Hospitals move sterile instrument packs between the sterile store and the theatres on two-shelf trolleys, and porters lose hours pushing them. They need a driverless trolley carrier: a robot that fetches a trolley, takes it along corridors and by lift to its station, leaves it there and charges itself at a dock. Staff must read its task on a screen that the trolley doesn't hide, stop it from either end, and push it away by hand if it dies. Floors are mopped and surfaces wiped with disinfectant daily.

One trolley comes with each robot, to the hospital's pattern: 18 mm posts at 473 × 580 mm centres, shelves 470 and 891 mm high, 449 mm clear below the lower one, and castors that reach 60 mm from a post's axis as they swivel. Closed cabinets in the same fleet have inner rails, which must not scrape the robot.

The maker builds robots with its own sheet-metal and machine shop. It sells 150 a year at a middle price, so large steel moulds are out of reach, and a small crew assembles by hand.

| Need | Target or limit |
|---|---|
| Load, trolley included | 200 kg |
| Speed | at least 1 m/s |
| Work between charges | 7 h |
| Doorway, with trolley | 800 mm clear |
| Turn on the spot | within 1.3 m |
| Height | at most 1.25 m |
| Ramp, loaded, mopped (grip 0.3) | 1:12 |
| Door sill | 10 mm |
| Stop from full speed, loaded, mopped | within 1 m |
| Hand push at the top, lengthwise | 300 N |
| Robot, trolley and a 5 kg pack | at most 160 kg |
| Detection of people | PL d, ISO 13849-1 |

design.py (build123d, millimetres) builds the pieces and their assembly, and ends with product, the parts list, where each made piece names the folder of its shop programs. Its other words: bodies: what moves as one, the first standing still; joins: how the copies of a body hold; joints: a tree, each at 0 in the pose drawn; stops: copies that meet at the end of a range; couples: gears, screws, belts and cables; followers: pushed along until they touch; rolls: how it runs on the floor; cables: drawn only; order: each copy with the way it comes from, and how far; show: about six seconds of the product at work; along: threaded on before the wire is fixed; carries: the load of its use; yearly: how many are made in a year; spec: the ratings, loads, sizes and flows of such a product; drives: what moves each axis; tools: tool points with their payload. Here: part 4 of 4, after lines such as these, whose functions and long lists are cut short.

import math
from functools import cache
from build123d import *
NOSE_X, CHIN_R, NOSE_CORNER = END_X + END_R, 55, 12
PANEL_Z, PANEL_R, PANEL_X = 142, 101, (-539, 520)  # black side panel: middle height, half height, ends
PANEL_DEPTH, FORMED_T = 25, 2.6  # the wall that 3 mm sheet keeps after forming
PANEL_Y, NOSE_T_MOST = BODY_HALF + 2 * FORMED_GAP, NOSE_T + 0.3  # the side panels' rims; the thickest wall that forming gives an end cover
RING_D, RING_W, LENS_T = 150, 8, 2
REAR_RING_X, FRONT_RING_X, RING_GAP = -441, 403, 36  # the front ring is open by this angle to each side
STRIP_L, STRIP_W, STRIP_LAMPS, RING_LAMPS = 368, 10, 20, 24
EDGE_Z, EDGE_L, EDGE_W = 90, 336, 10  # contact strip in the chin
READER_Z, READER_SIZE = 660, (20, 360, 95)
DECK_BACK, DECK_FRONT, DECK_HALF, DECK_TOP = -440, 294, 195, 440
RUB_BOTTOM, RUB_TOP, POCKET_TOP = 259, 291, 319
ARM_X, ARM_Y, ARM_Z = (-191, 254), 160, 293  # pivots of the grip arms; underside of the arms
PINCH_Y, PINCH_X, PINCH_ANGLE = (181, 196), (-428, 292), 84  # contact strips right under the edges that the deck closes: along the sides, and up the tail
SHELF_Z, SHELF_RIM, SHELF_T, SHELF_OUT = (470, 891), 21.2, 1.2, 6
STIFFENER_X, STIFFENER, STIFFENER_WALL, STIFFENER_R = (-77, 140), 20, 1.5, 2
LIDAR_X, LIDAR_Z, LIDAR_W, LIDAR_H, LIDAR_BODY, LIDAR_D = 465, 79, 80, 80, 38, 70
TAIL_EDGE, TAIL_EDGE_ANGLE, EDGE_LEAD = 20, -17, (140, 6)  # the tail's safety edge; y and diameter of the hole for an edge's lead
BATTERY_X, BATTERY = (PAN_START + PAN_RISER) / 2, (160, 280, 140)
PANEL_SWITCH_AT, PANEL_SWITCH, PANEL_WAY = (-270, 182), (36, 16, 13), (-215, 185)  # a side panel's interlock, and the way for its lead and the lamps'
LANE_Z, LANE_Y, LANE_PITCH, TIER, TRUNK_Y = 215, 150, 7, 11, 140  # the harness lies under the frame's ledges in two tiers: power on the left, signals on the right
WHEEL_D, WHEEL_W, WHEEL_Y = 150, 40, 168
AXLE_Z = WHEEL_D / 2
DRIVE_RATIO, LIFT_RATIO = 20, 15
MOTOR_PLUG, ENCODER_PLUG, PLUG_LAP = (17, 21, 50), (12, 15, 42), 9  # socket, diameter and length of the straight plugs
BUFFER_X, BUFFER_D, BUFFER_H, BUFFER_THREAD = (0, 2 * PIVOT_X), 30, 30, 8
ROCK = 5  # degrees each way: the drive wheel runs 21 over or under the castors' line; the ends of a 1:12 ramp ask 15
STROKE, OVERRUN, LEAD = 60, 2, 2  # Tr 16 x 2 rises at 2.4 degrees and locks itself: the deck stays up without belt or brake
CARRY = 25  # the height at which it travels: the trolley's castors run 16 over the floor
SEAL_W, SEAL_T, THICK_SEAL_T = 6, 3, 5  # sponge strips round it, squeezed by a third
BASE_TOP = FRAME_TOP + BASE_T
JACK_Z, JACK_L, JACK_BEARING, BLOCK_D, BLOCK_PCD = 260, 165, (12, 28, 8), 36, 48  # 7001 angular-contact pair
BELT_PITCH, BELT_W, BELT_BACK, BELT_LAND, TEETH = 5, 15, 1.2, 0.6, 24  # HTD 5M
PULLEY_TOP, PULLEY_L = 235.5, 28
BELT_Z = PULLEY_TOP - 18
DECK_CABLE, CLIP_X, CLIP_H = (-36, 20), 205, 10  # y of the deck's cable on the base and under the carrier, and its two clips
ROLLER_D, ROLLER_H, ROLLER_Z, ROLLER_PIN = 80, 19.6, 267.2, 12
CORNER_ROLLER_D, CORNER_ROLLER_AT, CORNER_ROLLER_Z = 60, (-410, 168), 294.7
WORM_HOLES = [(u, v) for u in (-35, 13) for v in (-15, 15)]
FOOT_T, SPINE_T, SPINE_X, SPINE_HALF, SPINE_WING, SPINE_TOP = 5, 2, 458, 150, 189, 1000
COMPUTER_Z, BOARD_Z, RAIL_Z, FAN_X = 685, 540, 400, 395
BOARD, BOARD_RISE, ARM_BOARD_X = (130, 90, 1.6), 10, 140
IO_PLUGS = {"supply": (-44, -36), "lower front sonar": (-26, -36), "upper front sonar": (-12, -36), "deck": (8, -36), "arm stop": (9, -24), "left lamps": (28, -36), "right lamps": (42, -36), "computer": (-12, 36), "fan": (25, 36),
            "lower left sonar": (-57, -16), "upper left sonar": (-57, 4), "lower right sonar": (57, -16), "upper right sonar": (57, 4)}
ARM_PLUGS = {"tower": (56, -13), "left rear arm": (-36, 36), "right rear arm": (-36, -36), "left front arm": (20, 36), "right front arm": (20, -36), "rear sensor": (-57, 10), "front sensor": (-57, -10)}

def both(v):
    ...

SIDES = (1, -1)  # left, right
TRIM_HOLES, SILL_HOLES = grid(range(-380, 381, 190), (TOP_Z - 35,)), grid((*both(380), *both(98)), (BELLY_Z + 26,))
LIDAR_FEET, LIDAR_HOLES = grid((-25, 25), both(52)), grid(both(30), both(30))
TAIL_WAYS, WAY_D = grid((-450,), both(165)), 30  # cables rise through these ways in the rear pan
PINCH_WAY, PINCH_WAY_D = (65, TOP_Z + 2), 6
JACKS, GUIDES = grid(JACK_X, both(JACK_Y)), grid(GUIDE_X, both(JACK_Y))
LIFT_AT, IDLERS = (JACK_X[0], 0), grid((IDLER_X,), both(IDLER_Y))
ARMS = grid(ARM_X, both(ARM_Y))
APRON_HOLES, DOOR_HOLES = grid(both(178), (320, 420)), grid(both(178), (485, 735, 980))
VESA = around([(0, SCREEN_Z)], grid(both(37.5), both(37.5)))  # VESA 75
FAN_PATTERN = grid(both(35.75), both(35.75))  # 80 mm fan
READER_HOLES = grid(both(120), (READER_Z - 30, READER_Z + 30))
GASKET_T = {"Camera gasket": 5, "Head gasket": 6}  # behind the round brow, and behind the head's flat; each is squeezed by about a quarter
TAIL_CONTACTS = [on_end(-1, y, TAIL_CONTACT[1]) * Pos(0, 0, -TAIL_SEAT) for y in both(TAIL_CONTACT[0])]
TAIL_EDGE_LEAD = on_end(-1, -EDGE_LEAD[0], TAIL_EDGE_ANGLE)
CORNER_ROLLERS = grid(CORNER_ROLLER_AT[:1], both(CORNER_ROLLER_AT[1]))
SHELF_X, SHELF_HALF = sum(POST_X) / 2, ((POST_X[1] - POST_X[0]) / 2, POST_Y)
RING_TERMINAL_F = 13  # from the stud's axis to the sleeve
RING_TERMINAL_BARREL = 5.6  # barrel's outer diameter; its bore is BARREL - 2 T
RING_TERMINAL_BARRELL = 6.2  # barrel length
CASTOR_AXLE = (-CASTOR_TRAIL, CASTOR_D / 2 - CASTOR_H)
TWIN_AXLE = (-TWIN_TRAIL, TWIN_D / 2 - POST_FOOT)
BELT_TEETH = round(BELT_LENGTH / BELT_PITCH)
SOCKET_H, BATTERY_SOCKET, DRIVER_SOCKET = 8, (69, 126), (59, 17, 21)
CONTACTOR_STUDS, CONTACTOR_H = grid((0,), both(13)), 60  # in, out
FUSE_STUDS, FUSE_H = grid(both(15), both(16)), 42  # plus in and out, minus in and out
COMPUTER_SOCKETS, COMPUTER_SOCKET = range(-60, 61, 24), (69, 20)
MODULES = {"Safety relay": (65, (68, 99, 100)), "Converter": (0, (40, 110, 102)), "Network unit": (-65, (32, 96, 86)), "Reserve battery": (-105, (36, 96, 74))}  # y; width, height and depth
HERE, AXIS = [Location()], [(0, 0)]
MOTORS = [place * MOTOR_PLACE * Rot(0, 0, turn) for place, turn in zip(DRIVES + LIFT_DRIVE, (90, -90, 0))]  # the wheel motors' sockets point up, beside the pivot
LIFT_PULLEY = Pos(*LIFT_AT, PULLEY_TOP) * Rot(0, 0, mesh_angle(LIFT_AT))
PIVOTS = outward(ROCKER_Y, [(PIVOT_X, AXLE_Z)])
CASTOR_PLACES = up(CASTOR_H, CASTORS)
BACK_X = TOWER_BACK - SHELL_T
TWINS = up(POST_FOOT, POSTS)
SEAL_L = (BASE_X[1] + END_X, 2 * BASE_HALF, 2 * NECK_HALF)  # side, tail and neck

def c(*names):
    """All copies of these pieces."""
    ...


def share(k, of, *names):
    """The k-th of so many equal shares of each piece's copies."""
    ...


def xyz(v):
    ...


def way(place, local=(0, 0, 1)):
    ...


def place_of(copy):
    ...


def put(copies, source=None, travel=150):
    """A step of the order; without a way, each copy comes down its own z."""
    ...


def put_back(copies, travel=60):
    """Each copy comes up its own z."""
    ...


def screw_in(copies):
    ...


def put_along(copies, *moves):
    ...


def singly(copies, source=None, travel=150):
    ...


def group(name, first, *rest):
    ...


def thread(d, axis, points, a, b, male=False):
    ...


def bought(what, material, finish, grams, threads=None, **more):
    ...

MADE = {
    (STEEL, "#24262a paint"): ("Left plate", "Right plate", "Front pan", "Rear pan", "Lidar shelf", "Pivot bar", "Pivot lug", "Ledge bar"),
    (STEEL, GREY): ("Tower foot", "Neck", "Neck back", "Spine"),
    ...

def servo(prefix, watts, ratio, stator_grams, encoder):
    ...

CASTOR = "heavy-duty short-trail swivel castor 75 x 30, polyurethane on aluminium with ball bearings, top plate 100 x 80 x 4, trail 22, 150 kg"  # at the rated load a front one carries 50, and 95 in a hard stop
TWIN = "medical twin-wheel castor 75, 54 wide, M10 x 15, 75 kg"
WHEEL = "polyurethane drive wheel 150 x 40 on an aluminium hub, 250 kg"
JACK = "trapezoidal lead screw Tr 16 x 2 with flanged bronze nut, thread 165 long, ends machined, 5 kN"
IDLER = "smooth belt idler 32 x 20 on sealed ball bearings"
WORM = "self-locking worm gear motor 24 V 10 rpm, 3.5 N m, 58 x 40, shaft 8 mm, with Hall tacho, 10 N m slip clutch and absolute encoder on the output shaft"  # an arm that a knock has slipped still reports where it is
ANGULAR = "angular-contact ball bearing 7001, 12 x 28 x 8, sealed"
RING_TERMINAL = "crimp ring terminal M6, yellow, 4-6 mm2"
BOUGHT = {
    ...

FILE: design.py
    **servo("Drive", 400, DRIVE_RATIO, 900, "2500-line encoder"),
    **servo("Lift", 200, LIFT_RATIO, 750, "multi-turn absolute encoder"),
    "Castor plate": bought(CASTOR, "zinc steel", "zinc steel", 330), "Castor fork": bought(CASTOR, "zinc steel", "zinc steel", 260), "Castor wheel": bought(CASTOR, "polyurethane", "dark grey rubber", 230),
    "Twin stem": bought(TWIN, "zinc steel", "zinc steel", 35, thread(10, "z", AXIS, 0, 15, True)), "Twin hood": bought(TWIN, "PA6", "white plastic", 65),
    "Twin wheels": bought(TWIN, "PA6", "white plastic", 85), "Twin tyre": bought(TWIN, "TPU", "#55595b rubber", 30),
    "Wheel hub": bought(WHEEL, "aluminium", "aluminium", 340), "Tyre": bought(WHEEL, "polyurethane", "#9a7440 rubber", 240),
    **dict.fromkeys(("Pivot bush", "Arm bush"), bought("flanged composite bush 16 x 18 x 12, flange 24", "steel", "bronze", 7)),
    **{name: bought(f"circlip DIN {size}", "spring steel", "blackened steel", grams, flexible=True) for name, size, grams in (
        ("Pivot circlip", "471 16 x 1", 0.7), ("Axle circlip", "471 25 x 1.2", 1.9), ("Roller circlip", "471 12 x 1", 0.5), ("Housing circlip", "472 47 x 1.75", 6), ("Block circlip", "472 28 x 1.2", 1.8))},
    "Key": bought("parallel key DIN 6885 A 5 x 5 x 20", "steel C45", "bright steel", 3.7),
    "Rubber stop": bought("rubber buffer 30 x 30 with a tapped hole M8", "rubber", "black rubber", 40, thread(8, "z", AXIS, 0, -BUFFER_THREAD)),
    "Motor plug": bought("keyed servo power plug M17, straight, IP67", "zinc alloy", "nickel", 45, thread(MOTOR_PLUG[0], "z", AXIS, -PLUG_LAP, 0)),
    "Encoder plug": bought("keyed encoder plug M12, straight, IP67", "zinc alloy", "nickel", 20, thread(ENCODER_PLUG[0], "z", AXIS, -PLUG_LAP, 0)),
    "Levelling sleeve": bought("rubber spacer sleeve 16 x 4.5 x 24, 70 Shore A", "rubber", "black rubber", 5),  # drawn as its screw squeezes it, to 21
    "Grommet": bought("rubber membrane grommet for a 30 mm hole, 3 mm panel", "rubber", "black rubber", 3, flexible=True),
    "Neck grommet": bought("rubber membrane grommet for a 6 mm hole, 2 mm panel", "rubber", "black rubber", 0.3, flexible=True),
    "Lead grommet": bought("rubber grommet 8 mm, for a 12 mm hole, 3 mm panel", "rubber", "black rubber", 1, flexible=True),
    "Key plug": bought("blind rubber grommet for a 12 mm hole, 3 mm panel", "rubber", "black rubber", 1, flexible=True),
    **{name: bought(f"self-adhesive EPDM sponge strip {SEAL_W} x {t}, {length} long", "foam", "black foam", 2) for name, t, length in zip(("Side seal", "Tail seal", "Neck seal"), (SEAL_T, THICK_SEAL_T, SEAL_T), SEAL_L)},
    "Cover pad": bought("self-adhesive EPDM sponge washer 12 x 4 x 1.5", "foam", "black foam", 0.05),
    **{name: bought(f"self-adhesive EPDM sponge frame 70 x 28 x {t}", "foam", "black foam", 0.3) for name, t in GASKET_T.items()},
    "Ring terminal": bought(RING_TERMINAL, "copper, tinned", "tin", 1.87), "Terminal sleeve": bought(RING_TERMINAL, "pvc", "yellow plastic", 0.19),
    "Conical washer": bought("conical spring washer DIN 6796 M6", "spring steel", "zinc steel", 1.4),
    "Contact washer": bought("large or penny washer ISO7093 M6, 18 x 1.6, brass", "brass", "nickel", 3),
    "Cover washer": bought("large or penny washer ISO7093 M3, 9 x 0.8, zinc steel", "mild steel", "zinc steel", 0.35),
    "Panel grommet": bought("push-in rubber socket for an 8 mm cover stud, 12 mm hole, 3 mm panel", "rubber", "black rubber", 1, flexible=True),
    "Battery pad": bought("self-adhesive foam pad 100 x 16 x 3", "foam", "black foam", 0.5),
    "Harness saddle": bought("self-adhesive wire saddle 56 x 24, with a latching gate", "PA6", "white plastic", 3),
    "Cable clip": bought("self-adhesive latching clamp for a 5 mm cable", "PA6", "black plastic", 1.3),
    "Standoff": bought("hexagon standoff M3 x 10, male and female", "brass", "nickel", 2, thread(3, "z", AXIS, 0, -5, True) + thread(3, "z", AXIS, BOARD_RISE, BOARD_RISE - 7)),
    "Lead screw": bought(JACK, "steel C45", "bright steel", 280, thread(12, "z", AXIS, -2 * JACK_BEARING[2], PULLEY_TOP - JACK_Z, True)),
    "Lead nut": bought(JACK, "phosphor bronze", "bronze", 250),
    "Jack bearing outer": bought(ANGULAR, "bearing steel", "bright steel", 15), "Jack bearing inner": bought(ANGULAR, "bearing steel", "bright steel", 7),
    "Lock nut": bought("self-locking bearing nut M12 x 1", "steel", "blackened steel", 13, thread(12, "z", AXIS, 0, -8)),
    "Linear bush": bought("self-aligning flanged linear ball bush 20 x 32 x 42, with wipers", "bearing steel", "bright steel", 180),
    "Jack pulley": bought("timing pulley HTD 5M, 24 teeth, 15 mm belt, bore 10", "aluminium 6061", "aluminium", 65, thread(5, "x", [(0, -4)], 5, 15)),
    "Motor pulley": bought("timing pulley HTD 5M, 24 teeth, 15 mm belt, bore 14, keyway", "aluminium 6061", "aluminium", 58, thread(5, "x", [(0, -4)], 9.3, 15)),
    "Belt": bought(f"timing belt HTD 5M, 15 wide, endless, {BELT_TEETH * BELT_PITCH} long, {BELT_TEETH} teeth", "rubber", "black rubber", 80, flexible=True),
    "Idler stud": bought(IDLER, "steel", "zinc steel", 32), "Idler": bought(IDLER, "aluminium", "aluminium", 55),
    "Worm gearbox": bought(WORM, "zinc alloy", "zinc alloy", 400, thread(4, "z", WORM_HOLES, 0, -7)), "Worm shaft": bought(WORM, "steel", "steel", 19),
    "Battery": bought("lithium iron phosphate battery 25.6 V 50 Ah, 100 A, with protection board, thermistor and CAN", "steel", "#2d4f86 paint", 11000),
    "Contactor": bought("DC contactor 24 V coil, 100 A, with mirror contact and terminal boots", "PBT", "black plastic", 400),
    "Fuse block": bought("fuse block 32 V: 60 A main fuse, four blade fuses and minus bar, with lid and terminal boots", "PBT", "dark grey plastic", 180),
    "Charge diode": bought("ideal-diode module 60 V 20 A", "aluminium", "black paint", 45),
    "Servo driver": bought("servo driver 24 V, 25 A rated, 60 A peak, CANopen, separate logic supply, safe torque off, and brake output with a forced-release input", "aluminium", "black paint", 380),
    "Lidar": bought("safety laser scanner 275 degrees, PL d, 3 m protective field, two OSSD outputs, navigation data by Ethernet, 24 V 5 W, IP65", "aluminium", "black plastic", 600, thread(3, "z", LIDAR_HOLES, 0, 7)),
    "Panel switch": bought("coded magnetic safety switch 36 x 16 x 13, two contacts, 24 V", "PBT", "black plastic", 15),
    "Panel magnet": bought("coded magnet 36 x 16 x 9 for a safety switch", "PBT", "black plastic", 12),
    "Depth camera": bought("depth camera with sealed cover glass, USB 3, 5 V 2 W", "aluminium", "#23262a plastic", 60),
    "Display": bought("touch display 11.6 inch, 12 V 8 W, VESA 75", "glass", "#34323c plastic", 1100, thread(4, "x", VESA, SPINE_X, SPINE_X + 10)),
    "Stop button": bought("emergency stop head 22 mm, 30 mm mushroom, twist to release", "PA6", "#a51c24 plastic", 25, thread(22, "z", AXIS, 0, -18, True)),
    "Key switch": bought("key switch head 22 mm: off, on, and a sprung third position for reset", "zinc alloy", "chrome", 40, thread(22, "z", AXIS, 0, -18, True)),
    "Release button": bought("push button head 22 mm, spring return", "PA6", "black plastic", 15, thread(22, "z", AXIS, 0, -18, True)),
    "Deck switch": bought("selector switch head 22 mm, three positions, sprung to the middle", "PA6", "black plastic", 18, thread(22, "z", AXIS, 0, -18, True)),
    "Contact block": bought("contact block with collar for 22 mm heads, two contacts, 24 V 3 A", "PA6", "black plastic", 28, thread(22, "z", AXIS, 0, -16)),
    "Contact strip": bought("self-adhesive safety contact strip 10 x 336, 24 V, normally open, 8.2 kOhm monitoring", "rubber", "black rubber", 12),
    "Pinch strip": bought("self-adhesive safety contact strip 15 x 720 on a steel back, 24 V, normally open, 8.2 kOhm monitoring", "rubber", "black rubber", 60),
    "Tail edge": bought("self-adhesive safety edge 20 x 20 x 336, 24 V, normally open, 8.2 kOhm monitoring", "rubber", "black rubber", 80),
    "Bumper": bought("rubber bumper bar 22 x 22 x 360, steel-backed", "rubber", "black rubber", 230),
    "Sonar": bought("ultrasonic sensor 40 kHz, 14 mm, 5 V, sealed", "ABS", "white plastic", 6),
    "Proximity sensor": bought("inductive proximity sensor M12 x 1, 4 mm on all metals (factor 1), 24 V PNP", "brass", "nickel", 22, thread(12, "z", AXIS, 0, -26, True)),
    "Speaker": bought("speaker 66 mm, 8 ohm, 3 W", "steel", "black paint", 70),
    "Fan": bought("fan 80 x 25, 24 V 2 W", "PBT", "black plastic", 80, thread(4, "z", FAN_PATTERN, 0, 12)),
    "Computer": bought("fanless navigation computer 12 V 35 W, with inertial sensor, CAN and audio amplifier", "aluminium", "dark grey paint", 1300),
    "DIN rail": bought("top-hat rail EN 60715 35 x 7.5, 250 long", "zinc steel", "zinc steel", 85),
    "Safety relay": bought("configurable safety relay 24 V 5 W: 24 inputs for contacts, OSSDs and 8.2 kOhm edges, speed and direction monitor, timed outputs, three 6 A contacts, plug-in terminals, for 35 mm rail", "PA6", "yellow plastic", 450),
    "Reserve battery": bought("buffer module 25.6 V 1 Ah, lithium iron phosphate, with charger, protection board, thermistor and 2 A fuse, for 35 mm rail", "PA6", "dark grey plastic", 400),
    "Converter": bought("DC converter 24 V to 12 V 120 W, fused, plug-in terminals, for 35 mm rail", "aluminium", "aluminium", 450),
    "Network unit": bought("Wi-Fi client with four-port Ethernet switch, 12 V 5 W, for 35 mm rail", "aluminium", "dark grey paint", 280),
    "Antenna": bought("self-adhesive Wi-Fi antenna 90 x 16", "FR4", "black plastic", 4),
    "Reader": bought("RFID panel reader for trolley tags, 12 V 3 W", "ABS", "#10142a plastic", 480, thread(4, "z", [(y, z - READER_Z) for y, z in READER_HOLES], 0, 9)),
    "Rear lamp": bought("self-adhesive LED ring 150, 24 V 2 W", "FR4", "white plastic", 8), "Front lamp": bought("self-adhesive open LED ring 150, 24 V 2 W", "FR4", "white plastic", 7),
    "Side lamp": bought("self-adhesive LED bar 368 x 10, 24 V 2 W", "FR4", "white plastic", 8),
    "Pack": bought("sterile instrument pack in a blue wrap", "fabric", "#3f74c4 fabric", 5000, prop=True),
}

UP, DOWN, FRONT, BACK, LEFT, RIGHT = (0, 0, 1), (0, 0, -1), (1, 0, 0), (-1, 0, 0), (0, 1, 0), (0, -1, 0)
SIDE_NAMES = ("left", "right")
ARM_NAMES = [f"{side} {end} arm" for end in ("rear", "front") for side in SIDE_NAMES]
ARM_FOLD = (-90, 90, 90, -90)
STRIPS = ("Left rear strip", "Right rear strip", "Left front strip", "Right front strip")
bodies, joints, couples, drives = {"chassis": []}, [], [], []


def joint(name, parent, copies, at, axis, kind="hinge", body=None, **more):
    bodies[body or name] = copies
    joints.append({"name": name, "type": kind, "on": parent, "moves": body or name, "at": xyz(at), "axis": list(axis), **more})


for k, (side, s) in enumerate(zip(SIDE_NAMES, SIDES)):
    swing, wheel, rotor = f"{side} suspension", f"{side} wheel", f"{side} rotor"
    on_rocker = share(k, 2, "Rocker", "Pivot bush", "Axle housing", "Axle bearing outer", "Housing circlip", "Housing screw", "Drive gearbox", "Drive stator", "Drive brake", "Drive encoder", "Castor pad", "Pad bolt", "Rocker washer", "Rocker screw")
    joint(swing, "chassis", on_rocker + share(k, 3, "Motor screw", "Motor plug", "Encoder plug") + [f"Castor plate-{k + 3}"], PIVOTS[k].position, LEFT, range=[-ROCK, ROCK])
    joint(wheel, swing, share(k, 2, "Axle", "Axle bearing inner", "Axle circlip", "Wheel hub", "Tyre", "Wheel screw", "Drive output") + [f"Key-{k + 1}"], (0, s * WHEEL_Y, AXLE_Z), LEFT)
    joint(rotor, swing, share(k, 2, "Drive rotor", "Drive input"), MOTORS[k].position, FRONT)
    couples.append({"follows": rotor, "drive": wheel, "ratio": s * DRIVE_RATIO, "between": share(k, 2, "Drive input", "Drive output"), "unit": True})
    drives.append({"joint": wheel, "by": share(k, 2, "Drive stator", "Drive rotor"), "rated": 22, "peak": 40, "speed": 900, "brake": True})  # 1.27 N m x 20 x 0.88; the gearbox sets the peak
for k, place in enumerate(CASTOR_PLACES):
    joint(f"castor {k + 1} swivel", "chassis" if k < 2 else f"{SIDE_NAMES[k % 2]} suspension", [f"Castor fork-{k + 1}"], place.position, UP)
    joint(f"castor {k + 1} wheel", f"castor {k + 1} swivel", [f"Castor wheel-{k + 1}"], (place * Pos(CASTOR_AXLE[0], 0, CASTOR_AXLE[1])).position, LEFT)
joint("lift", "chassis", c("Carrier", "Lead nut", "Lead nut screw", "Linear bush", "Bush screw", "Deck rib", "Rib screw", "Pillar", "Pillar screw", "Arm block", "Arm bush", "Worm gearbox", "Worm screw", "Roller pin", "Roller screw", *STRIPS, "Deck skirt", "Strip screw", "Hood", "Hood screw", "Mat", "Key plug", "Left shield", "Right shield", "Shield boss", "Shield screw", "Bumper", "Bumper nut", "Bumper screw", "Arm board") + share(1, 2, "Proximity sensor", "Sensor nut", "Standoff", "Board screw", "Cable clip"),
      (*GUIDES[0], POCKET_TOP), UP, "slide", "deck", range=[-OVERRUN, STROKE + OVERRUN])
drives.append({"joint": "lift", "by": ["Lift stator-1", "Lift rotor-1"], "rated": 3200, "peak": 5000, "speed": 6.6, "brake": True})  # the screws pass on 27%; the driver's current limit sets the peak, at 310 N in the belt
for k, at in enumerate(JACKS):
    joint(f"jack {k + 1}", "chassis", share(k, 4, "Lead screw", "Jack bearing inner", "Lock nut", "Jack pulley", "Jack set screw"), (*at, JACK_Z), UP)
joint("lift output", "chassis", c("Lift output", "Motor pulley", "Pulley set screw") + ["Key-3"], (*LIFT_AT, BASE_TOP), UP)
joint("lift rotor", "chassis", c("Lift rotor", "Lift input"), MOTORS[2].position, FRONT)
couples += [
    {"follows": "jack 1", "drive": "lift", "ratio": -360 / LEAD, "between": ["Lead screw-1", "Lead nut-1"], "unit": True},
    {"follows": "lift output", "drive": "jack 1", "between": ["Motor pulley-1", "Jack pulley-1"], "belt": "Belt-1"},
    *[{"follows": f"jack {k}", "drive": "lift output", "between": [f"Jack pulley-{k}", "Motor pulley-1"], "belt": "Belt-1"} for k in (2, 3, 4)],
    {"follows": "lift rotor", "drive": "lift output", "ratio": LIFT_RATIO, "between": ["Lift input-1", "Lift output-1"], "unit": True},
]
for k, at in enumerate(IDLERS):
    joint(f"idler {k + 1}", "chassis", [f"Idler-{k + 1}"], (*at, BELT_Z), UP)
    couples.append({"follows": f"idler {k + 1}", "drive": "lift output", "between": [f"Idler-{k + 1}", "Motor pulley-1"], "belt": "Belt-1", "crossed": True})
for k, (name, at, fold) in enumerate(zip(ARM_NAMES, ARMS, ARM_FOLD)):
    joint(name, "deck", share(k, 4, "Grip arm", "Arm shaft", "Arm pin", "Arm set screw", "Worm shaft", "Roller circlip"), (*at, ARM_Z), UP, range=sorted((0, fold)))
    joint(f"{name} roller", name, [f"Arm roller-{k + 1}"], (*at, ROLLER_Z), UP)
    drives.append({"joint": name, "by": share(k, 4, "Worm gearbox", "Worm shaft"), "rated": 3.5, "peak": 6, "speed": 48, "brake": False})  # the worm locks itself
for k, at in enumerate(CORNER_ROLLERS):
    joint(f"{SIDE_NAMES[k]} corner roller", "deck", [f"Corner roller-{k + 1}"], (*at, CORNER_ROLLER_Z), UP)
SHELF_GAP = SHELF_Z[0] - SHELF_T - STIFFENER - DECK_TOP  # the deck rises so far before it takes the trolley off the floor
# The trolley has no joint with the robot: it stands on its castors or lies on the mat, between the four arms
joint("trolley", "chassis", c("Post", "Post foot", "Post ball", "Shelf", "Stiffener", "Bearer", "Side rail", "End rail", "Stanchion", "Twin stem", "Pack"), (SHELF_X, 0, SHELF_Z[0]), UP, "slide", range=[0, STROKE + OVERRUN - SHELF_GAP], lifts_off=True)
for k, place in enumerate(TWINS):
    joint(f"trolley castor {k + 1} swivel", "trolley", [f"Twin hood-{k + 1}"], place.position, UP)
    joint(f"trolley castor {k + 1} wheel", f"trolley castor {k + 1} swivel", share(k, 4, "Twin wheels", "Twin tyre"), (place * Pos(TWIN_AXLE[0], 0, TWIN_AXLE[1])).position, LEFT)


def joined(how, some, others):
    """Joins each of some to its share of the others."""
    return [[copy, others[k * len(others) // len(some)], how] for k, copy in enumerate(some)]


joins = [
    # MIG welds in the frame and the tower's foot
    *[[a, b, "weld"] for a in c("Left plate", "Right plate") for b in c("Front pan", "Rear pan", "Pivot bar")],
    *[[a, b, "weld"] for a in c("Pivot lug") for b in c("Pivot bar")], *joined("weld", c("Ledge bar"), c("Left plate", "Right plate")),
    *joined("weld", c("Front pan", "Lidar shelf"), c("Rear pan")), *joined("weld", c("Neck", "Neck back", "Spine"), c("Tower foot")),
    # TIG welds in the trolley
    *[[a, b, "weld"] for a in c("Post") for b in c("Shelf")],
    *joined("weld", c("Post ball"), c("Post")), *joined("weld", c("Post foot"), c("Post")), *joined("weld", c("Stiffener"), c("Shelf")), *joined("weld", c("Bearer"), c("Shelf")), *joined("weld", c("Stanchion"), c("Shelf")),
    *[[a, b, "weld"] for k in range(2) for a in share(k, 2, "Stiffener") for b in share(k, 2, "Bearer")],
    *[[bar, f"Post-{k % 2 + 1 + far}", "weld"] for k, bar in enumerate(c("Side rail", "Bearer")) for far in (0, 2)],
    *[[rail, f"Post-{k % 2 * 2 + 1 + far}", "weld"] for k, rail in enumerate(c("End rail")) for far in (0, 1)],
    *[[post, f"Side rail-{k // 8 * 2 + k % 2 + 1}" if k % 8 < 4 else f"End rail-{k // 8 * 2 + k % 4 // 2 + 1}", "weld"] for k, post in enumerate(c("Stanchion"))],
    ["Pack-1", "Shelf-2", "rests"],
    *joined("press", c("Pivot bush"), c("Rocker")), *joined("press", c("Arm bush"), c("Arm block")),
    *joined("press", c("Axle bearing inner"), c("Axle")),
    *joined("press", c("Ledge nut"), c("Left plate", "Right plate")), *joined("press", c("Spine nut", "Board nut"), c("Spine")), *joined("press", c("Bumper nut"), c("Hood")),
    *joined("press", c("Base dowel"), c("Lift base")), *joined("press", c("Arm pin"), c("Grip arm")),
    *joined("press", c("Contact pin"), c("Charging contact")),
    *joined("snap", c("Pivot circlip"), c("Pivot pin")), *joined("snap", c("Axle circlip"), c("Axle")), *joined("snap", c("Roller circlip"), c("Arm shaft")),
    *joined("snap", c("Housing circlip"), c("Axle housing")), *joined("snap", c("Block circlip"), c("Bearing block")),
    *joined("snap", c(*MODULES), c("DIN rail")), *joined("snap", c("Grommet"), c("Rear pan")),
    *joined("snap", c("Panel grommet"), c("Left plate", "Right plate")), *joined("snap", c("Panel stud"), c("Panel grommet")),
    *joined("snap", c("Lead grommet"), c("Left plate", "Right plate")), ["Key plug-1", "Hood-1", "snap"], ["Neck grommet-1", "Neck back-1", "snap"],
    # elastic adhesive, or the parts' own adhesive backs; retaining compound in the stop sleeves
    *joined("glue", c("Battery pad"), c("Battery clamp")), *joined("glue", c("Harness saddle"), c("Left plate", "Right plate")), *joined("glue", c("Cable clip"), c("Lift base", "Carrier")),
    *joined("glue", c("Contact strip"), c("Chin", "Tail")), *joined("glue", c("Pinch strip"), c("Top trim")),
    ["Tail edge-1", "Tail-1", "glue"], *joined("glue", c("Cover pad"), c("Left plate", "Right plate")), *joined("glue", c(*GASKET_T), c("Depth camera")),
    *joined("glue", c("Side seal", "Tail seal", "Neck seal"), c("Lift base")), *joined("glue", c("Head post"), c("Head")),
    *[j for name in ("Panel stud", "Panel magnet", "Rear ring", "Front ring", "Side strip", "Rear lamp", "Front lamp", "Side lamp") for j in joined("glue", c(name), c("Side panel"))],
    *joined("glue", c("Shield boss"), c("Left shield", "Right shield")), *joined("glue", c("Speaker ring", "Sonar"), c("Tower shell")),
    *joined("glue", c("Speaker"), c("Speaker ring")), *joined("glue", c("Speaker grille"), c("Speaker ring")), *joined("glue", c("Antenna"), c("Head")),
    *joined("glue", c("Camera post"), c("Brow", "Head")), *joined("glue", c("Stop sleeve"), c("Guide rod")), ["Mat-1", "Hood-1", "glue"],
]


def servo_steps(prefix, k, of, motor):
    return put(share(k, of, f"{prefix} stator", f"{prefix} rotor", f"{prefix} brake", f"{prefix} encoder"), way(MOTORS[motor], DOWN), 60) + screw_in(share(motor, 3, "Motor screw")) + put(share(motor, 3, "Motor plug", "Encoder plug"), None, 15)


def drive_unit(k):
    mine = lambda *names: share(k, 2, *names)
    out, back = (LEFT, RIGHT)[k], (RIGHT, LEFT)[k]
    rings = list(zip(mine("Axle bearing outer"), mine("Axle bearing inner")))
    return (
        group(f"hub {k + 1}", mine("Axle housing"), *[put(list(pair), out, 60) for pair in rings], put(mine("Housing circlip"), out, 20), put(mine("Axle"), out, 60), put(mine("Axle circlip"), back, 20))
        + group(f"gear motor {k + 1}", mine("Drive gearbox", "Drive output", "Drive input"), servo_steps("Drive", k, 2, k), put([f"Key-{k + 1}"], BACK, 12))
        + group(f"drive {k + 1}", mine("Rocker"), put(mine("Pivot bush"), None, 20), put([f"@gear motor {k + 1}"], back, 80), put([f"@hub {k + 1}"], out, 60), screw_in(mine("Housing screw")),
                put(mine("Castor pad"), DOWN, 30), put(mine("Rocker washer"), UP, 10), screw_in(mine("Rocker screw")), put(share(k + 2, 4, "Castor plate", "Castor fork", "Castor wheel"), DOWN, 30), screw_in(mine("Pad bolt")))
        + put([f"@drive {k + 1}"], DOWN, 200) + put(mine("Pivot pin"), out, 100) + put(mine("Pivot circlip"), back, 12)
        + put(mine("Wheel hub", "Tyre"), out, 80) + screw_in(mine("Wheel screw"))
    )


def jack_block(k):
    rings = zip(share(k, 4, "Jack bearing outer"), share(k, 4, "Jack bearing inner"))
    return group(f"block {k + 1}", [f"Bearing block-{k + 1}"], *[put(list(pair), UP, 40) for pair in rings], put([f"Block circlip-{k + 1}"], UP, 15))


def arm_drive(k):
    mine = lambda *names: share(k, 4, *names)
    return group(f"arm drive {k + 1}", mine("Arm block"), put(mine("Arm bush"), None, 40), put(mine("Arm shaft"), UP, 120), put(mine("Worm gearbox", "Worm shaft"), UP, 30), put(mine("Arm set screw"), None, 20))


def side_cover(k):
    mine = lambda *names: share(k, 2, *names)
    out, back = (LEFT, RIGHT)[k], (RIGHT, LEFT)[k]
    return group(f"side {k + 1}", mine("Side panel"), put(mine("Rear ring", "Front ring", "Side strip"), out, 20), put(mine("Panel stud", "Panel magnet", "Rear lamp", "Front lamp", "Side lamp"), back, 50)) + put([f"@side {k + 1}"], out, 50)


def cover_screws(k):
    mine = lambda name: share(k, 8, name) + share(k + 4, 8, name)
    return put(mine("Cover washer"), None, 10) + screw_in(mine("Cover screw"))


def sideways(name, travel):
    return put(share(0, 2, name), LEFT, travel) + put(share(1, 2, name), RIGHT, travel)


def battery_clamp(k):
    return group(f"clamp {k + 1}", [f"Battery clamp-{k + 1}"], put([f"Battery pad-{k + 1}"], DOWN, 10)) + put([f"@clamp {k + 1}"], (LEFT, RIGHT)[k], 100) + screw_in(share(k, 2, "Clamp screw"))


def camera_steps(k):
    """A camera gets its gasket and posts on the bench, and is then bonded in by the posts."""
    mounted = group(f"camera {k + 1}", [f"Depth camera-{k + 1}"], put([c(*GASKET_T)[k]], None, 10), put_back(share(k, 2, "Camera post"), 20), screw_in(share(k, 2, "Camera screw")))
    return mounted + put([f"@camera {k + 1}"], BACK, 60)


def lidar_steps(k):
    return group(f"lidar {k + 1}", [f"Lidar plate-{k + 1}"], put([f"Lidar-{k + 1}"], UP, 30), screw_in(share(k, 2, "Lidar screw")), put(share(k, 2, "Levelling sleeve"), UP, 20)) + put([f"@lidar {k + 1}"], DOWN, 130) + screw_in(share(k, 2, "Levelling screw"))


order = [
    # frame
    *group("pivot bar", ["Pivot bar-1"], put(c("Pivot lug"), FRONT, 30), put(["Pivot bar-2"], FRONT, 30)),
    *group("rear pan", c("Rear pan"), put(c("Lidar shelf"), DOWN, 30)),
    *group("left plate", c("Left plate"), put(["Ledge bar-1"], DOWN, 30)),
    {"put": c("Right plate")}, *put(["Ledge bar-2"], DOWN, 30), *singly(["Front pan-1", "@pivot bar", "@rear pan"], LEFT, 60), *put(["@left plate"], LEFT, 80),
    *put(c("Ledge nut"), DOWN, 10),
    *put(share(0, 2, "Castor plate", "Castor fork", "Castor wheel"), DOWN, 110), *screw_in(c("Castor bolt")), *[step for k, s in enumerate(SIDES) for step in put_along(share(k, 2, "Castor nut"), (0, 0, 25), (0, -s * 32, 0), (0, 0, 130))],
    *put(c("Panel grommet", "Lead grommet", "Harness saddle", "Cover pad", "Panel switch", "Grommet"), None, 12), *screw_in(c("Switch screw")),
    *put(c("Rubber stop"), DOWN, 20), *screw_in(c("Stop screw")), *drive_unit(0), *drive_unit(1),
    # power
    *put(c("Contactor", "Fuse block", "Charge diode"), UP), *screw_in(c("Power screw")),
    # lidars and nose
    *put(c("Slot liner"), FRONT, 200), *cover_screws(0), *lidar_steps(0), *lidar_steps(1),
    *group("brow", c("Brow"), camera_steps(0)), *put(["@brow"], UP, 120), *cover_screws(1),
    *group("chin", c("Chin"), put(["Contact strip-1"], FRONT, 20)), *put(["@chin"], DOWN, 120), *cover_screws(2),
    # tower
    *group("spine", c("Spine"), put(c("Spine nut", "Board nut"), FRONT, 10)),
    *group("tower frame", c("Tower foot"), put(["@spine"], UP, 30), put(c("Neck"), FRONT, 200), put(c("Neck back"), BACK, 30), put(c("Neck grommet"), BACK, 12)), *put(["@tower frame"], UP, 250), *screw_in(c("Foot screw")),
    *put(c("Computer", "DIN rail") + share(0, 2, "Standoff"), BACK, 200), *put(c("Computer screw", "Rail screw"), BACK, 200), *put(c("IO board"), BACK, 200), *put(share(0, 2, "Board screw"), BACK, 200),
    *put(c(*MODULES), BACK, 200),
    *put(c("Fan"), BACK, 200), *screw_in(c("Fan screw")),
    *group("shell", c("Tower shell"), put_back(c("Speaker ring"), 30), put(c("Speaker grille"), None, 20), put_back(c("Speaker"), 30), put(c("Sonar"), None, 30)), *put(["@shell"], UP, 760),
    *put(c("Display"), FRONT, 60), *screw_in(c("Display screw")),
    *group("head", c("Head"), put(c("Head post"), None, 15), camera_steps(1), put_back(c("Antenna"), 15), put(["Stop button-1"], None, 30), put_back(["Contact block-1"], 25)), *put(["@head"], FRONT, 220), *screw_in(c("Head screw")),
    *put(c("Back apron"), BACK, 30), *screw_in(c("Back screw")[:len(APRON_HOLES)]),
    # the carrier with its nuts and arms
    *[step for k in range(4) for step in arm_drive(k) + jack_block(k)],

    *group("carrier", c("Carrier"), put(c("Lead screw", "Lead nut"), DOWN, 130), screw_in(c("Lead nut screw")), put(c("Linear bush"), DOWN, 50), screw_in(c("Bush screw")),
           put(c("Deck rib"), UP, 50), screw_in(c("Rib screw")), put(["Cable clip-2"], DOWN, 20), put(c("Pillar") + share(1, 2, "Standoff"), UP, 30), screw_in(c("Pillar screw")), put(c("Arm board"), UP, 120), put(share(1, 2, "Board screw"), UP, 120),
           put([f"@arm drive {k + 1}" for k in range(4)], UP, 100), screw_in(c("Worm screw")), put(c("Grip arm"), DOWN, 60), put(c("Arm pin"), None, 30),
           put(c("Corner roller"), DOWN, 30), put(c("Roller pin"), DOWN, 40), screw_in(c("Roller screw")), put(c(*STRIPS), DOWN, 70), put(c("Deck skirt"), DOWN, 70), screw_in(c("Strip screw")), put(c("Arm roller"), DOWN, 40), put(c("Roller circlip"), DOWN, 10)),
    # the lift
    *group("lift motor", c("Lift gearbox", "Lift output", "Lift input"), servo_steps("Lift", 0, 1, 2)),
    *group("lift", c("Lift base"), put(c("Base dowel"), DOWN, 20), put(c("Side seal", "Tail seal", "Neck seal"), None, 10), put([f"@block {k + 1}" for k in range(4)], UP, 30), screw_in(c("Block screw")),
           put(c("Guide rod"), UP, 30), put(share(0, 2, "Stop washer"), DOWN, 10), screw_in(share(0, 2, "Rod screw")), put(c("Stop sleeve"), UP, 180),
           put(["@lift motor"], UP, 80), screw_in(c("Gearbox screw")), put(["Key-3"], way(LIFT_PULLEY, FRONT), 12),
           put(c("Side skirt", "Back skirt", "Limit bracket") + ["Cable clip-1"], UP, 30), screw_in(c("Skirt screw")), screw_in(c("Bracket screw")), put(share(0, 2, "Proximity sensor"), None, 40), put(share(0, 2, "Sensor nut"), None, 35),
           put(c("Idler stud", "Idler"), DOWN, 40), screw_in(c("Idler bolt")), put(c("Idler washer"), UP, 20), put(c("Idler nut"), UP, 20),
           put(["@carrier"], UP, 230), put(share(1, 2, "Stop washer"), UP, 10), screw_in(share(1, 2, "Rod screw")), put(c("Lock nut"), DOWN, 45),
           put(c("Jack pulley", "Motor pulley"), DOWN, 50), put(c("Jack set screw", "Pulley set screw"), None, 12), [{"put": c("Belt"), "in_place": "wound"}]),  # the endless belt is laid on with the idlers slack
    *put_along(["@lift"], (0, 0, 12), (-20, 0, 0), (0, 0, 100)), *put(c("Base screw"), UP, 200),
    *[step for k, out in enumerate((LEFT, RIGHT)) for step in group(f"trim {k + 1}", [f"Top trim-{k + 1}"], put([f"Pinch strip-{k + 1}"], UP, 20)) + put([f"@trim {k + 1}"], out, 40)], *screw_in(c("Trim screw")[:2 * len(TRIM_HOLES)]),
    # the deck's covers
    *[step for k, name in enumerate(("Left shield", "Right shield")) for step in group(name.lower(), c(name), put(share(k, 2, "Shield boss"), None, 20))],
    *group("hood", c("Hood"), put(c("Bumper nut"), FRONT, 10), put(["@left shield"], LEFT, 30), put(["@right shield"], RIGHT, 30), screw_in(c("Shield screw")), put(c("Bumper"), BACK, 30), screw_in(c("Bumper screw")),
           put(share(1, 2, "Proximity sensor"), None, 40), put(share(1, 2, "Sensor nut"), None, 35), put(c("Mat", "Key plug"), UP, 20)),
    *put_along(["@hood"], (0, 0, 160), (-40, 0, 0), (0, 0, 100)), *screw_in(c("Hood screw")),
    # what is changed in service goes in last: drivers from behind, the tail, the battery from the side, then the side panels and the tower's door
    *group("drivers", c("Driver plate"), put(c("Servo driver"), UP, 50), screw_in(c("Driver screw"))), *put(["@drivers"], BACK, 230), *screw_in(c("Driver plate screw")),
    *[step for k in range(2) for step in group(f"contact {k + 1}", [f"Charging contact-{k + 1}"], put_back([f"Contact pin-{k + 1}"], 15))],
    *group("tail", c("Tail"), put(["Stop button-2", "Key switch-1", "Contact strip-2", "Tail edge-1"], None, 30), put(["@contact 1", "@contact 2"], way(TAIL_CONTACTS[0]), 30), put_back(c("Contact block")[1:3], 25),
           put(c("Contact washer"), None, 10), put(c("Ring terminal", "Terminal sleeve"), None, 10), put(c("Conical washer"), None, 10), screw_in(c("Contact screw"))), *put(["@tail"], BACK, 150), *cover_screws(3),
    *put(c("Battery"), LEFT, 360), *battery_clamp(0), *battery_clamp(1),
    *sideways("Sill trim", 40), *screw_in(c("Trim screw")[2 * len(TRIM_HOLES):]), *side_cover(0), *side_cover(1),
    *group("door", c("Back panel"), put(c("Release button", "Deck switch"), None, 30), put_back(c("Contact block")[3:], 25), put(c("Reader"), BACK, 20), screw_in(c("Reader screw"))),
    *put(["@door"], BACK, 60), *screw_in(c("Back screw")[len(APRON_HOLES):]),
    # the trolley is built complete, and the robot then drives under it
    *[step for k in range(2) for step in group(f"shelf {k + 1}", [f"Shelf-{k + 1}"], put(share(k, 2, "Bearer"), DOWN, 40), put(share(k, 2, "Stiffener"), DOWN, 40), put(share(k, 2, "Stanchion"), UP, 20), put(share(k, 2, "Side rail", "End rail"), UP, 20))],
    *[step for k in range(4) for step in group(f"post {k + 1}", [f"Post-{k + 1}"], put([f"Post ball-{k + 1}"], UP, 30), put([f"Post foot-{k + 1}"], DOWN, 30))],
    *group("trolley", ["@shelf 1"], put(["@post 1"], UP, 450), put(["@post 2"], UP, 450), put(["@shelf 2"], FRONT, 40), put(["@post 3"], FRONT, 40), put(["@post 4"], FRONT, 40)),
    *put(["@trolley"], UP, 1100), *put(c("Twin stem", "Twin hood", "Twin wheels", "Twin tyre"), DOWN, 40), *put(c("Pack"), UP, 100),
]


# ================================================================ wiring
# Rail              Source                                  Load
# 24 V, 60 A        battery, through the main fuse          contactor, then the three servo drivers' power stages (single cores: 10 mm2 trunk, 6 mm2 links)
# 24 V, 15 A        charging contacts, diode, blade fuse 1  battery; the diode leaves the contacts dead off the dock
# 24 V, 7.5 A       blade fuse 2                            converter
# 24 V, 4 A         blade fuse 3                            safety relay, lidars, contactor's coil, the drivers' logic and brakes, the reserve battery's charger
# 24 V, 7.5 A       blade fuse 4                            IO board; on it, 0.5 A each for left lamps, right lamps, fan and the arm board's logic
# 24 V, 4 A         the IO board's fuse, safety relay       the arm motors; a resistor keeps their capacitors charged, so the contact closes without a surge
# 24 V, 2 A         reserve battery, release button         the three brakes (1 A, for an hour), even with the key off or the battery flat
# 12 V, 10 A        converter                               computer (which feeds display, cameras, reader and speakers), network unit
# 5 V, 0.5 A        each board's regulator                  its controller, the sonars, the arms' encoders
# At a mean 140 W the battery lasts 8 hours. No rail is tied to the frame. A stop cuts motor power only: every encoder and sensor stays on.
#
# Part                           Driver or input                               Cable
# left and right motor           servo drivers 3 and 1, set to 38 A            "... motor": 3 x 4 mm2 and the brake's pair
# lift motor                     servo driver 2, set to 8 A                    the same, 3 x 1 mm2
# their brakes                   each driver's 24 V brake output               the same
# their encoders                 each driver's encoder input                   "... encoder"; repeated to the safety relay in "torque off"
# lift limit sensors             servo driver 2                                "... limit"
# four arm motors and encoders   arm board, one DRV8871 each, set to 1 A       "... arm"
# two shelf sensors              arm board                                     "... sensor"
# stop buttons, panel switches   safety relay, two normally closed channels    "... stop", "... panel": all axes stop until the key resets them
# lidars' protective fields      safety relay, two OSSD inputs each            "... field": 1 m ahead at 1.2 m/s, where a loaded stop takes 0.8 m on a wet floor
# nose strip, tail edge          safety relay, an 8.2 kOhm input each          "contact strip", "tail edge": travel stops, and only creeping away stays allowed
# pinch strips, in one chain     safety relay, an 8.2 kOhm input               "... pinch": lowering stops, and the deck rises again
# contactor, safe torque off     two timed contacts of the safety relay        "coil", "torque off": the servos brake at 1.5 m/s2, are cut, and the brakes fall in
# the arm motors' supply         its third contact                             "arm stop"
# release button                 the drivers' forced-release inputs            "reserve", "release", "driver logic": while it is held torque is off, and the robot can be pushed or its deck wound
# deck switch                    safety relay                                  "deck switch": the deck moves while it is held
# key switch                     battery's wake input; relay's reset input     "key"; "reset", and on in "rear stop"
# lidars' data, antennas         network unit                                  "... lidar", "... antenna"
# cameras, display, reader       computer                                      by their names; the speakers too
# six sonars, lamps, fan         IO board                                      by their names
# The safety relay holds reversing and turns on the spot to 0.3 m/s, docking to 0.1 m/s, and curves to 0.6 m/s2 sideways.
# Each lead to a cover has a loop and an in-line plug, so that the cover comes off
BEND = 3.4  # cable diameters
PLUG_H = 7
RED, BLUE, GREY_LEAD, YELLOW, ORANGE, GREEN = "#b3261e rubber", "#2456a6 rubber", "grey rubber", "yellow rubber", "#d9730d rubber", "#2e7d32 rubber"
harness = {}


def wire(name, d, *corners, finish="black rubber"):
    """Straight runs between corners, with round bends. A body's name among the corners says what carries the cable from there on."""
    body, spots = "chassis", []
    for corner in corners:
        if isinstance(corner, str):
            body = corner
        else:
            spots.append((body, Vector(corner)))
    ways = [(b - a).normalized() for (_, a), (_, b) in zip(spots, spots[1:])]
    through = []
    for (body, at), before, after in zip(spots, ways[:1] + ways, ways + ways[-1:]):
        back = BEND * d * math.tan(math.radians(before.get_angle(after)) / 2)
        ends = [(at - before * back, before), (at + after * back, after)] if back > 0.5 else [(at, after)]
        through += [[body, [round(a, 1) for a in point], xyz(heading)] for point, heading in ends]
    harness[name] = {"d": d, "finish": finish, "through": through}


def spot(copy, *local):
    return tuple((place_of(copy) * Pos(*local)).position)


def lead(copy, at, out, length):
    """A cable's end on a copy, and its first corner."""
    return [spot(copy, *at), spot(copy, *(Vector(at) + Vector(out) * length))]


def lane(side, k, start, end):
    """Along the k-th lane from x = start, then inboard to end (x, y). Lanes 6 to 11 lie under lanes 0 to 5."""
    y, z = side * (LANE_Y + k % 6 * LANE_PITCH), LANE_Z - k // 6 * TIER
    return [(start, y, z), (end[0], y, z), (*end, z)]


def terminal(name, x, dy, top=False):
    y, (_, high, _) = MODULES[name]
    return (x, y + dy, RAIL_Z + (high if top else -high) / 2)


def to_module(side, k, start, name, x, dy):
    end = terminal(name, x, dy)
    return [*lane(side, k, start, end[:2]), end]


def driver_socket(k, end, side, dy=0, dz=0):
    return spot(f"Servo driver-{k}", end * DRIVER_SOCKET[0], side * DRIVER_SOCKET[1] + dy, DRIVER_SOCKET[2] + dz)


def computer_socket(k, top, length):
    """From the last corner into the k-th socket, counted from the left."""
    return lead("Computer-1", (COMPUTER_SOCKETS[k], top * COMPUTER_SOCKET[0], COMPUTER_SOCKET[1]), (0, top, 0), length)[::-1]


def plug(name, length):
    board, plugs = ("IO board-1", IO_PLUGS) if name in IO_PLUGS else ("Arm board-1", ARM_PLUGS)
    return lead(board, (*plugs[name], BOARD[2] + PLUG_H), UP, length)[::-1]


def like(point, **changes):
    return tuple(changes.get(axis, value) for axis, value in zip("xyz", point))


# battery, fuses and contactor
PLUS_IN, PLUS_OUT, MINUS_IN, MINUS_OUT = [spot("Fuse block-1", *stud, FUSE_H) for stud in FUSE_STUDS]
POLE_IN, POLE_OUT = [spot("Contactor-1", *stud, CONTACTOR_H) for stud in CONTACTOR_STUDS]
PLUS, MINUS, WAKE, BATTERY_CAN = [spot("Battery-1", BATTERY[0] / 2 + SOCKET_H, y + dy, BATTERY_SOCKET[1]) for y in both(BATTERY_SOCKET[0]) for dy in (-8, 8)]
wire("battery plus", 7, PLUS, like(PLUS_IN, z=PLUS[2]), PLUS_IN, finish=RED)
wire("battery minus", 7, MINUS, like(MINUS_IN, z=MINUS[2]), MINUS_IN)
wire("main fuse", 7, PLUS_OUT, like(PLUS_OUT, z=190), like(POLE_IN, z=190), POLE_IN, finish=RED)
for name, stud, z, dz, finish in (("plus", POLE_OUT, LANE_Z, 5, RED), ("minus", MINUS_OUT, LANE_Z - TIER, -5, "black rubber")):
    end = driver_socket(3, -1, 1, 6, dz)
    wire(f"{name} trunk", 7, stud, like(stud, z=z), like(stud, y=TRUNK_Y, z=z), (end[0] - 24, TRUNK_Y, z), like(end, x=end[0] - 24), end, finish=finish)
    for k in (1, 2):
        a, b = driver_socket(k, -1, 1, 6, dz), driver_socket(k + 1, -1, 1, -6, dz)
        wire(f"{name} link {k}", 4.5, a, like(a, x=a[0] - 28), like(b, x=a[0] - 28), b, finish=finish)
for k in (1, 2):
    a, b = driver_socket(k, -1, -1, 6), driver_socket(k + 1, -1, -1, -6)
    wire(f"signal link {k}", 5, a, like(a, x=a[0] - 18), like(b, x=a[0] - 18), b, finish=GREY_LEAD)
CHARGE_LEADS = [[*lead(f"Ring terminal-{k + 1}", (RING_TERMINAL_F + RING_TERMINAL_BARRELL - 0.8, 0, RING_TERMINAL_BARREL / 2), FRONT, 55), (x - 5, y - s * 6, 84)] for k, (s, (x, y)) in enumerate(zip(SIDES, TAIL_WAYS))]
DIODE_IN, DIODE_OUT = [lead("Charge diode-1", (end * 14, 0, 20), (end, 0, 0), 16) for end in (-1, 1)]
CHARGE_PLUS, CHARGE_MINUS = [spot("Fuse block-1", u, 0, 34) for u in (-13, 23)]
wire("left charging", 4.5, *CHARGE_LEADS[0], like(CHARGE_LEADS[0][-1], z=DIODE_IN[0][2]), *DIODE_IN[::-1], finish=RED)
wire("charge link", 4.5, *DIODE_OUT, (-310, LANE_Y + LANE_PITCH, 191), *lane(1, 7, -275, CHARGE_PLUS[:2]), CHARGE_PLUS, finish=RED)
wire("right charging", 4.5, *CHARGE_LEADS[1], *lane(-1, 7, CHARGE_LEADS[1][-1][0], CHARGE_MINUS[:2]), CHARGE_MINUS)
BOARD_FEED = plug("supply", 30)
for name, d, u, ends in (("board feed", 5, -8, [(350, 108, 300), like(BOARD_FEED[0], x=350, y=108), like(BOARD_FEED[0], y=108), *BOARD_FEED]),
                         ("relay feed", 4, -3, [(384, 38, 320), terminal("Safety relay", 384, -27)]), ("converter feed", 6, 17, [(392, 0, 315), terminal("Converter", 392, 0)])):
    wire(name, d, *lead("Fuse block-1", (u, 0, 34), UP, 45), like(spot("Fuse block-1", u, 0, 0), x=350, z=235), *ends, finish=RED)

# servos
MOTOR_TAIL, ENCODER_TAIL = [(0, 0, length - PLUG_LAP) for _, _, length in (MOTOR_PLUG, ENCODER_PLUG)]
for k, (side, s) in enumerate(zip(SIDE_NAMES, SIDES)):
    (start, corner), end = lead(f"Motor plug-{k + 1}", MOTOR_TAIL, UP, 38), driver_socket(2 + s, 1, 1, 0, -2)
    wire(f"{side} motor", 11, f"{side} suspension", start, "chassis", corner, like(end, x=-210, y=s * 66), like(end, x=-290), end, finish=ORANGE)
    (start, corner), end = lead(f"Encoder plug-{k + 1}", ENCODER_TAIL, UP, 31), driver_socket(2 + s, 1, -1, 0, -6)
    wire(f"{side} encoder", 4.5, f"{side} suspension", start, "chassis", corner, like(end, x=-270, z=corner[2]), like(end, x=-305), end, finish=GREEN)
for name, d, tail, socket, finish in (("motor", 7, MOTOR_TAIL, 1, ORANGE), ("encoder", 4.5, ENCODER_TAIL, -1, GREEN)):
    start, end = spot(f"{name.title()} plug-3", *tail), driver_socket(2, 1, socket, 0, -6)
    wire(f"lift {name}", d, start, like(start, z=end[2]), like(end, x=-200), end, finish=finish)
for k, name in enumerate(("lower", "upper")):
    start, end = spot(f"Proximity sensor-{k + 1}", 0, 0, -34), driver_socket(2, 1, -1, 4 - 8 * k, 2)
    x, y = -56 - 6 * k, -26 - 6 * k
    wire(f"{name} limit", 3, start, like(start, x=-34), like(start, x=x, y=y), (x, y, end[2]), like(end, x=-95), end, finish=GREY_LEAD)
LOGIC = driver_socket(3, -1, -1, 6, 9)
wire("driver logic", 5, LOGIC, like(LOGIC, x=-457), (-457, 86, 224), (-420, 128, 224), (-380, LANE_Y + 2 * LANE_PITCH, 224), *to_module(1, 2, -340, "Safety relay", 398, 26), finish=RED)

# stop circuit
FRONT_STOP, RELAY_TOP = lead("Contact block-1", (0, 14, -28), LEFT, 24), terminal("Safety relay", 384, 0, True)
wire("front stop", 4, *FRONT_STOP, like(FRONT_STOP[1], z=478), like(RELAY_TOP, x=FRONT_STOP[1][0], z=478), like(RELAY_TOP, z=478), RELAY_TOP, finish=YELLOW)
wire("rear stop", 4, *lead("Contact block-2", (0, -14, -28), RIGHT, 58), *to_module(-1, 5, -430, "Safety relay", 422, 26), finish=YELLOW)
wire("reset", 3, spot("Contact block-3", 0, -14, -28), spot("Contact block-2", 0, 14, -28), finish=YELLOW)
wire("contact strip", 3, (NOSE_X, EDGE_LEAD[0], EDGE_Z), (520, EDGE_LEAD[0], EDGE_Z), (520, 120, 111), (480, 85, 111), (367, 85, 111), (367, 85, 290), (384, 91, 320), terminal("Safety relay", 384, 26), finish=YELLOW)
WAY_X, WAY_Y = TAIL_WAYS[1]
TAIL_LEAD = [tuple((TAIL_EDGE_LEAD * Pos(0, 0, -depth)).position) for depth in (0, 16)]
wire("tail edge", 3, *TAIL_LEAD, (WAY_X - 8, WAY_Y - 3, TAIL_LEAD[1][2]), *to_module(-1, 9, WAY_X - 8, "Safety relay", 416, 0), finish=YELLOW)
PINCH_Z, PINCH_MID = PINCH_WAY[1], sum(PINCH_Y) / 2
for k, (side, s) in enumerate(zip(SIDE_NAMES, SIDES)):
    end = spot("Contact strip-2", s * EDGE_L / 2, 0, 1.8)
    wire(f"{side} pinch", 2.5, (PINCH_X[0], s * PINCH_MID, PINCH_Z), like(end, y=s * PINCH_MID), end)
    start, (x, z) = spot(f"Panel switch-{k + 1}", PANEL_SWITCH[0] / 2, 0, 11), PANEL_WAY
    wire(f"{side} panel", 3, start, like(start, x=x - 2, z=z), (x - 2, s * 172, z), *to_module(s, 11, x + 40, "Safety relay", 427, 13 * s), finish=YELLOW)
PINCH_IN = terminal("Safety relay", 384, 0)
wire("front pinch", 2.5, (PINCH_X[1], PINCH_MID, PINCH_Z), (306, PINCH_MID, PINCH_Z), (306, *PINCH_WAY), (340, *PINCH_WAY), like(PINCH_IN, z=322), PINCH_IN)
ARM_STOP, RELAY_THIRD = plug("arm stop", 32), terminal("Safety relay", 404, -16, True)
wire("arm stop", 4.5, *ARM_STOP[::-1], like(RELAY_THIRD, z=505), RELAY_THIRD, finish=YELLOW)
wire("coil", 4, *lead("Contactor-1", (-18, 0, 50), UP, 16), (365, -10, 190), (384, 52, 300), terminal("Safety relay", 384, -13))
TORQUE_OFF, DRIVER_CAN = driver_socket(1, -1, -1, -6, 6), driver_socket(1, -1, -1, -6, -6)
wire("torque off", 6, TORQUE_OFF, like(TORQUE_OFF, x=-464), *to_module(-1, 2, -464, "Safety relay", 398, 0), finish=YELLOW)
KEY_LEAD = lead("Contact block-3", (7, -14, -20), RIGHT, 170)
wire("key", 3, *KEY_LEAD, (-455, -100, 182), (-420, -135, 182), *lane(-1, 6, -380, (312, -110)), like(WAKE, x=312), WAKE)
RESERVE = terminal("Reserve battery", 428, 0, True)
wire("reserve", 4, RESERVE, like(RESERVE, z=484), like(terminal("Safety relay", 428, -24), z=484), terminal("Safety relay", 428, -24, True), finish=RED)
for k, name in enumerate(("release", "deck switch")):
    start, end = spot(f"Contact block-{k + 4}", 0, -14, -28), terminal("Safety relay", 384 + 14 * k, 26 - 12 * k, True)
    wire(name, 4, start, like(start, z=900), like(start, y=end[1], z=740), like(start, y=end[1], z=468), like(end, z=468), end, finish=YELLOW)

# the lidars: data to the network unit; supply and fields to the safety relay
for k, (name, module, finish) in enumerate((("lidar", "Network unit", BLUE), ("field", "Safety relay", YELLOW))):
    start, corner = lead("Lidar-1", (LIDAR_W / 2, -4 - 16 * k, 32), FRONT, 26 - 7 * k)
    rise = (WAY_X + 7 - 5 * k, WAY_Y + 2 - 7 * k, 129 - 8 * k)
    wire(f"rear {name}", 5, start, corner, like(corner, y=-58 + 3 * k), like(rise, y=-85 + 3 * k), rise, *to_module(-1, (8, 3)[k], rise[0], module, 405 + 8 * k, -26 * k), finish=finish)
    start, end = spot("Lidar-2", -LIDAR_W / 2, 8 * k - 8, 32), terminal(module, 398, -13 * k)
    wire(f"front {name}", 5, start, like(start, x=357), like(start, x=357, z=200), like(start, x=end[0], z=262), like(end, z=322), end, finish=finish)

# CAN, Ethernet and USB
wire("driver CAN", 5, DRIVER_CAN, like(DRIVER_CAN, x=-456), *lane(-1, 1, -456, (372, -118)), (372, -118, 598), (372, -60, 598), *computer_socket(5, -1, 18), finish=GREY_LEAD)
wire("battery CAN", 4, BATTERY_CAN, like(BATTERY_CAN, x=312), (350, -75, 200), (350, -75, 575), (350, 60, 598), *computer_socket(0, -1, 18), finish=GREY_LEAD)
BOARD_CAN = plug("computer", 32)
wire("board CAN", 3.5, *computer_socket(2, -1, 14)[::-1], like(BOARD_CAN[0], z=602), *BOARD_CAN, finish=GREY_LEAD)
wire("nose camera", 4, *lead("Depth camera-1", (0, 0, -21), DOWN, 22), (434, -34, 190), (434, -34, 330), (370, -34, 380), (370, -34, 598), *computer_socket(4, -1, 18))
wire("head camera", 4, *lead("Depth camera-2", (6, 0, -21), DOWN, 10), (436, 12, 1022), *computer_socket(2, 1, 40))
NET_TOP = terminal("Network unit", 396, 8, True)
wire("network", 5, NET_TOP, like(NET_TOP, z=560), like(NET_TOP, y=-12, z=598), *computer_socket(3, -1, 18), finish=BLUE)
for k in (0, 1):
    start, end = spot(f"Antenna-{k + 1}", -30, 0, -1.5), terminal("Network unit", 410 + 12 * k, -8, True)
    x = 352 - 6 * k
    wire(f"{SIDE_NAMES[k]} antenna", 2, start, like(start, z=1030), (x, -98, 1010), (x, -98, 464 + 4 * k), like(end, z=464 + 4 * k), end)

# 12 V, and what hangs on the computer
OUT_1, OUT_2, NET_IN = terminal("Converter", 392, 12, True), terminal("Converter", 436, -10, True), terminal("Network unit", 436, 8, True)
wire("computer supply", 5, OUT_1, like(OUT_1, z=490), (378, 36, 540), (378, 36, 598), *computer_socket(1, -1, 18), finish=RED)
wire("network supply", 3, OUT_2, like(OUT_2, z=466), like(NET_IN, z=466), NET_IN, finish=RED)
wire("display", 6, (SPINE_X + 6, 90, 880), (436, 90, 880), *computer_socket(0, 1, 50))
wire("reader", 4, (BACK_X, 0, READER_Z), (360, 0, READER_Z), (360, -12, 780), *computer_socket(3, 1, 26))
for k, socket in enumerate((1, 4)):
    wire(f"{SIDE_NAMES[k]} speaker", 3, *lead(f"Speaker-{k + 1}", (0, 0, -22), DOWN, 50), *computer_socket(socket, 1, 60))

# what hangs on the IO board
FAN_LEAD = lead("Fan-1", (-25, -40, 12), RIGHT, 20)
wire("fan", 3, *FAN_LEAD, like(plug("fan", 24)[0], x=FAN_LEAD[0][0]), plug("fan", 24)[1])
for k, (level, side) in enumerate((level, side) for side in ("left", "right", "front") for level in ("lower", "upper")):
    name, (start, corner) = f"{level} {side} sonar", lead(f"Sonar-{k + 1}", (0, 0, -16), DOWN, 12 + 5 * (k % 2 == 0))
    ends = plug(name, 28)
    between = [like(ends[0], x=corner[0], z=474), like(ends[0], z=474)] if side == "front" else []
    wire(name, 3, start, corner, *between, *ends, finish=GREY_LEAD)
for k, (side, s) in enumerate(zip(SIDE_NAMES, SIDES)):
    y, ends = s * (PANEL_Y + PANEL_DEPTH - FORMED_T - 1.6), plug(f"{side} lamps", 16 + 8 * k)
    x, z = PANEL_WAY[0] + 2, PANEL_WAY[1]
    wire(f"{side} lamps", 3, (-170, y, PANEL_Z), (-170, s * 210, PANEL_Z), (x, s * 210, z), (x, s * LANE_Y, z), *lane(s, 0, x, (342, s * 105)), (342, s * 105, 486), like(ends[0], x=342, z=486), like(ends[0], x=380), ends[1])
    wire(f"{side} rear ring", 3, (-STRIP_L / 2, y, PANEL_Z), (REAR_RING_X + RING_D / 2, y, PANEL_Z))
    wire(f"{side} front ring", 3, (STRIP_L / 2, y, PANEL_Z), (FRONT_RING_X - RING_D / 2, y, PANEL_Z))

# the deck: one drag-chain cable with 24 V and CAN; between its two clips a loop of 340 follows the lift
FROM_TOWER, ON_DECK = plug("deck", 90), plug("tower", 30)
LOW_CLIP, HIGH_CLIP = spot("Cable clip-1", 0, 0, CLIP_H), spot("Cable clip-2", 0, 0, CLIP_H)
wire("deck", 5, *FROM_TOWER[::-1], like(FROM_TOWER[0], z=280), like(LOW_CLIP, x=345, z=218), like(LOW_CLIP, x=250, z=218), like(LOW_CLIP, x=250), like(LOW_CLIP, x=60), "deck", like(HIGH_CLIP, x=60), like(HIGH_CLIP, x=244), like(ON_DECK[0], x=244), *ON_DECK, finish=GREY_LEAD)
for k, name in enumerate(ARM_NAMES):
    start, corner = lead(f"Worm gearbox-{k + 1}", (-104, 0, -16.5), BACK, 20)
    ends = plug(name, 20)
    wire(name, 4, "deck", start, corner, like(ends[0], z=start[2]), ends[1])
for k, name in enumerate(("rear sensor", "front sensor")):
    ends = plug(name, 20)
    start, corner = lead(f"Proximity sensor-{k + 3}", (0, 0, -34), DOWN, 30)
    wire(name, 3, "deck", start, corner, *([(40, 52, corner[2])] if k == 0 else []), like(ends[0], z=corner[2]), ends[1], finish=GREY_LEAD)
cables = list(harness.values())

FOLDED, SWUNG_OUT = dict(zip(ARM_NAMES, ARM_FOLD)), dict.fromkeys(ARM_NAMES, 0)
product = {
    "name": "Hospital trolley carrier robot",
    "yearly": 150,
    "pieces": {
        **{name: {"folder": name.lower().replace(" ", "_"), "material": material, "finish": finish} for (material, finish), names in MADE.items() for name in names},
        **BOUGHT,
    },
    "bodies": bodies,
    "joins": joins,
    "joints": joints,
    "couples": couples,
    "drives": drives,
    "followers": [{"joint": "trolley", "between": ["Stiffener-1", "Mat-1"], "toward": -1}],
    "stops": [
        {"joint": "lift", "at": -OVERRUN, "between": ["Linear bush-1", "Stop sleeve-1"]},
        {"joint": "lift", "at": STROKE + OVERRUN, "between": ["Linear bush-1", "Stop washer-5"]},
        *[{"joint": f"{side} suspension", "at": angle, "between": [f"Rocker-{k + 1}", f"Rubber stop-{k + first}"]} for k, side in enumerate(SIDE_NAMES) for angle, first in ((-ROCK, 1), (ROCK, 3))],
    ],
    "rolls": {"along": list(FRONT), "wheels": [[f"{side} wheel", f"Tyre-{k + 1}"] for k, side in enumerate(SIDE_NAMES)] + [[f"castor {k} wheel", f"Castor wheel-{k}"] for k in (1, 2, 3, 4)]},
    "tools": [{"on": "Mat-1", "at": [SHELF_X, 0, DECK_TOP], "payload_kg": 200}],
    "carries": [{"on": ["Mat-1"], "newtons": 1960}],
    "cables": cables,
    "order": order,
    "show": [
        {"move": FOLDED, "seconds": 0.8},
        {"move": SWUNG_OUT, "seconds": 1},
        {"move": {"lift": STROKE}, "seconds": 1.3},
        {"move": {"lift": CARRY}, "seconds": 0.6},
        {"move": {"roll": 600}, "seconds": 2},
        {"move": {"lift": 0}, "seconds": 0.6},
        {"move": FOLDED, "seconds": 0.8},
    ],
    "spec": {"grams": 120000, "size": [1098, 638, 1095], "volts": 25.6, "run_hours": 7},
}
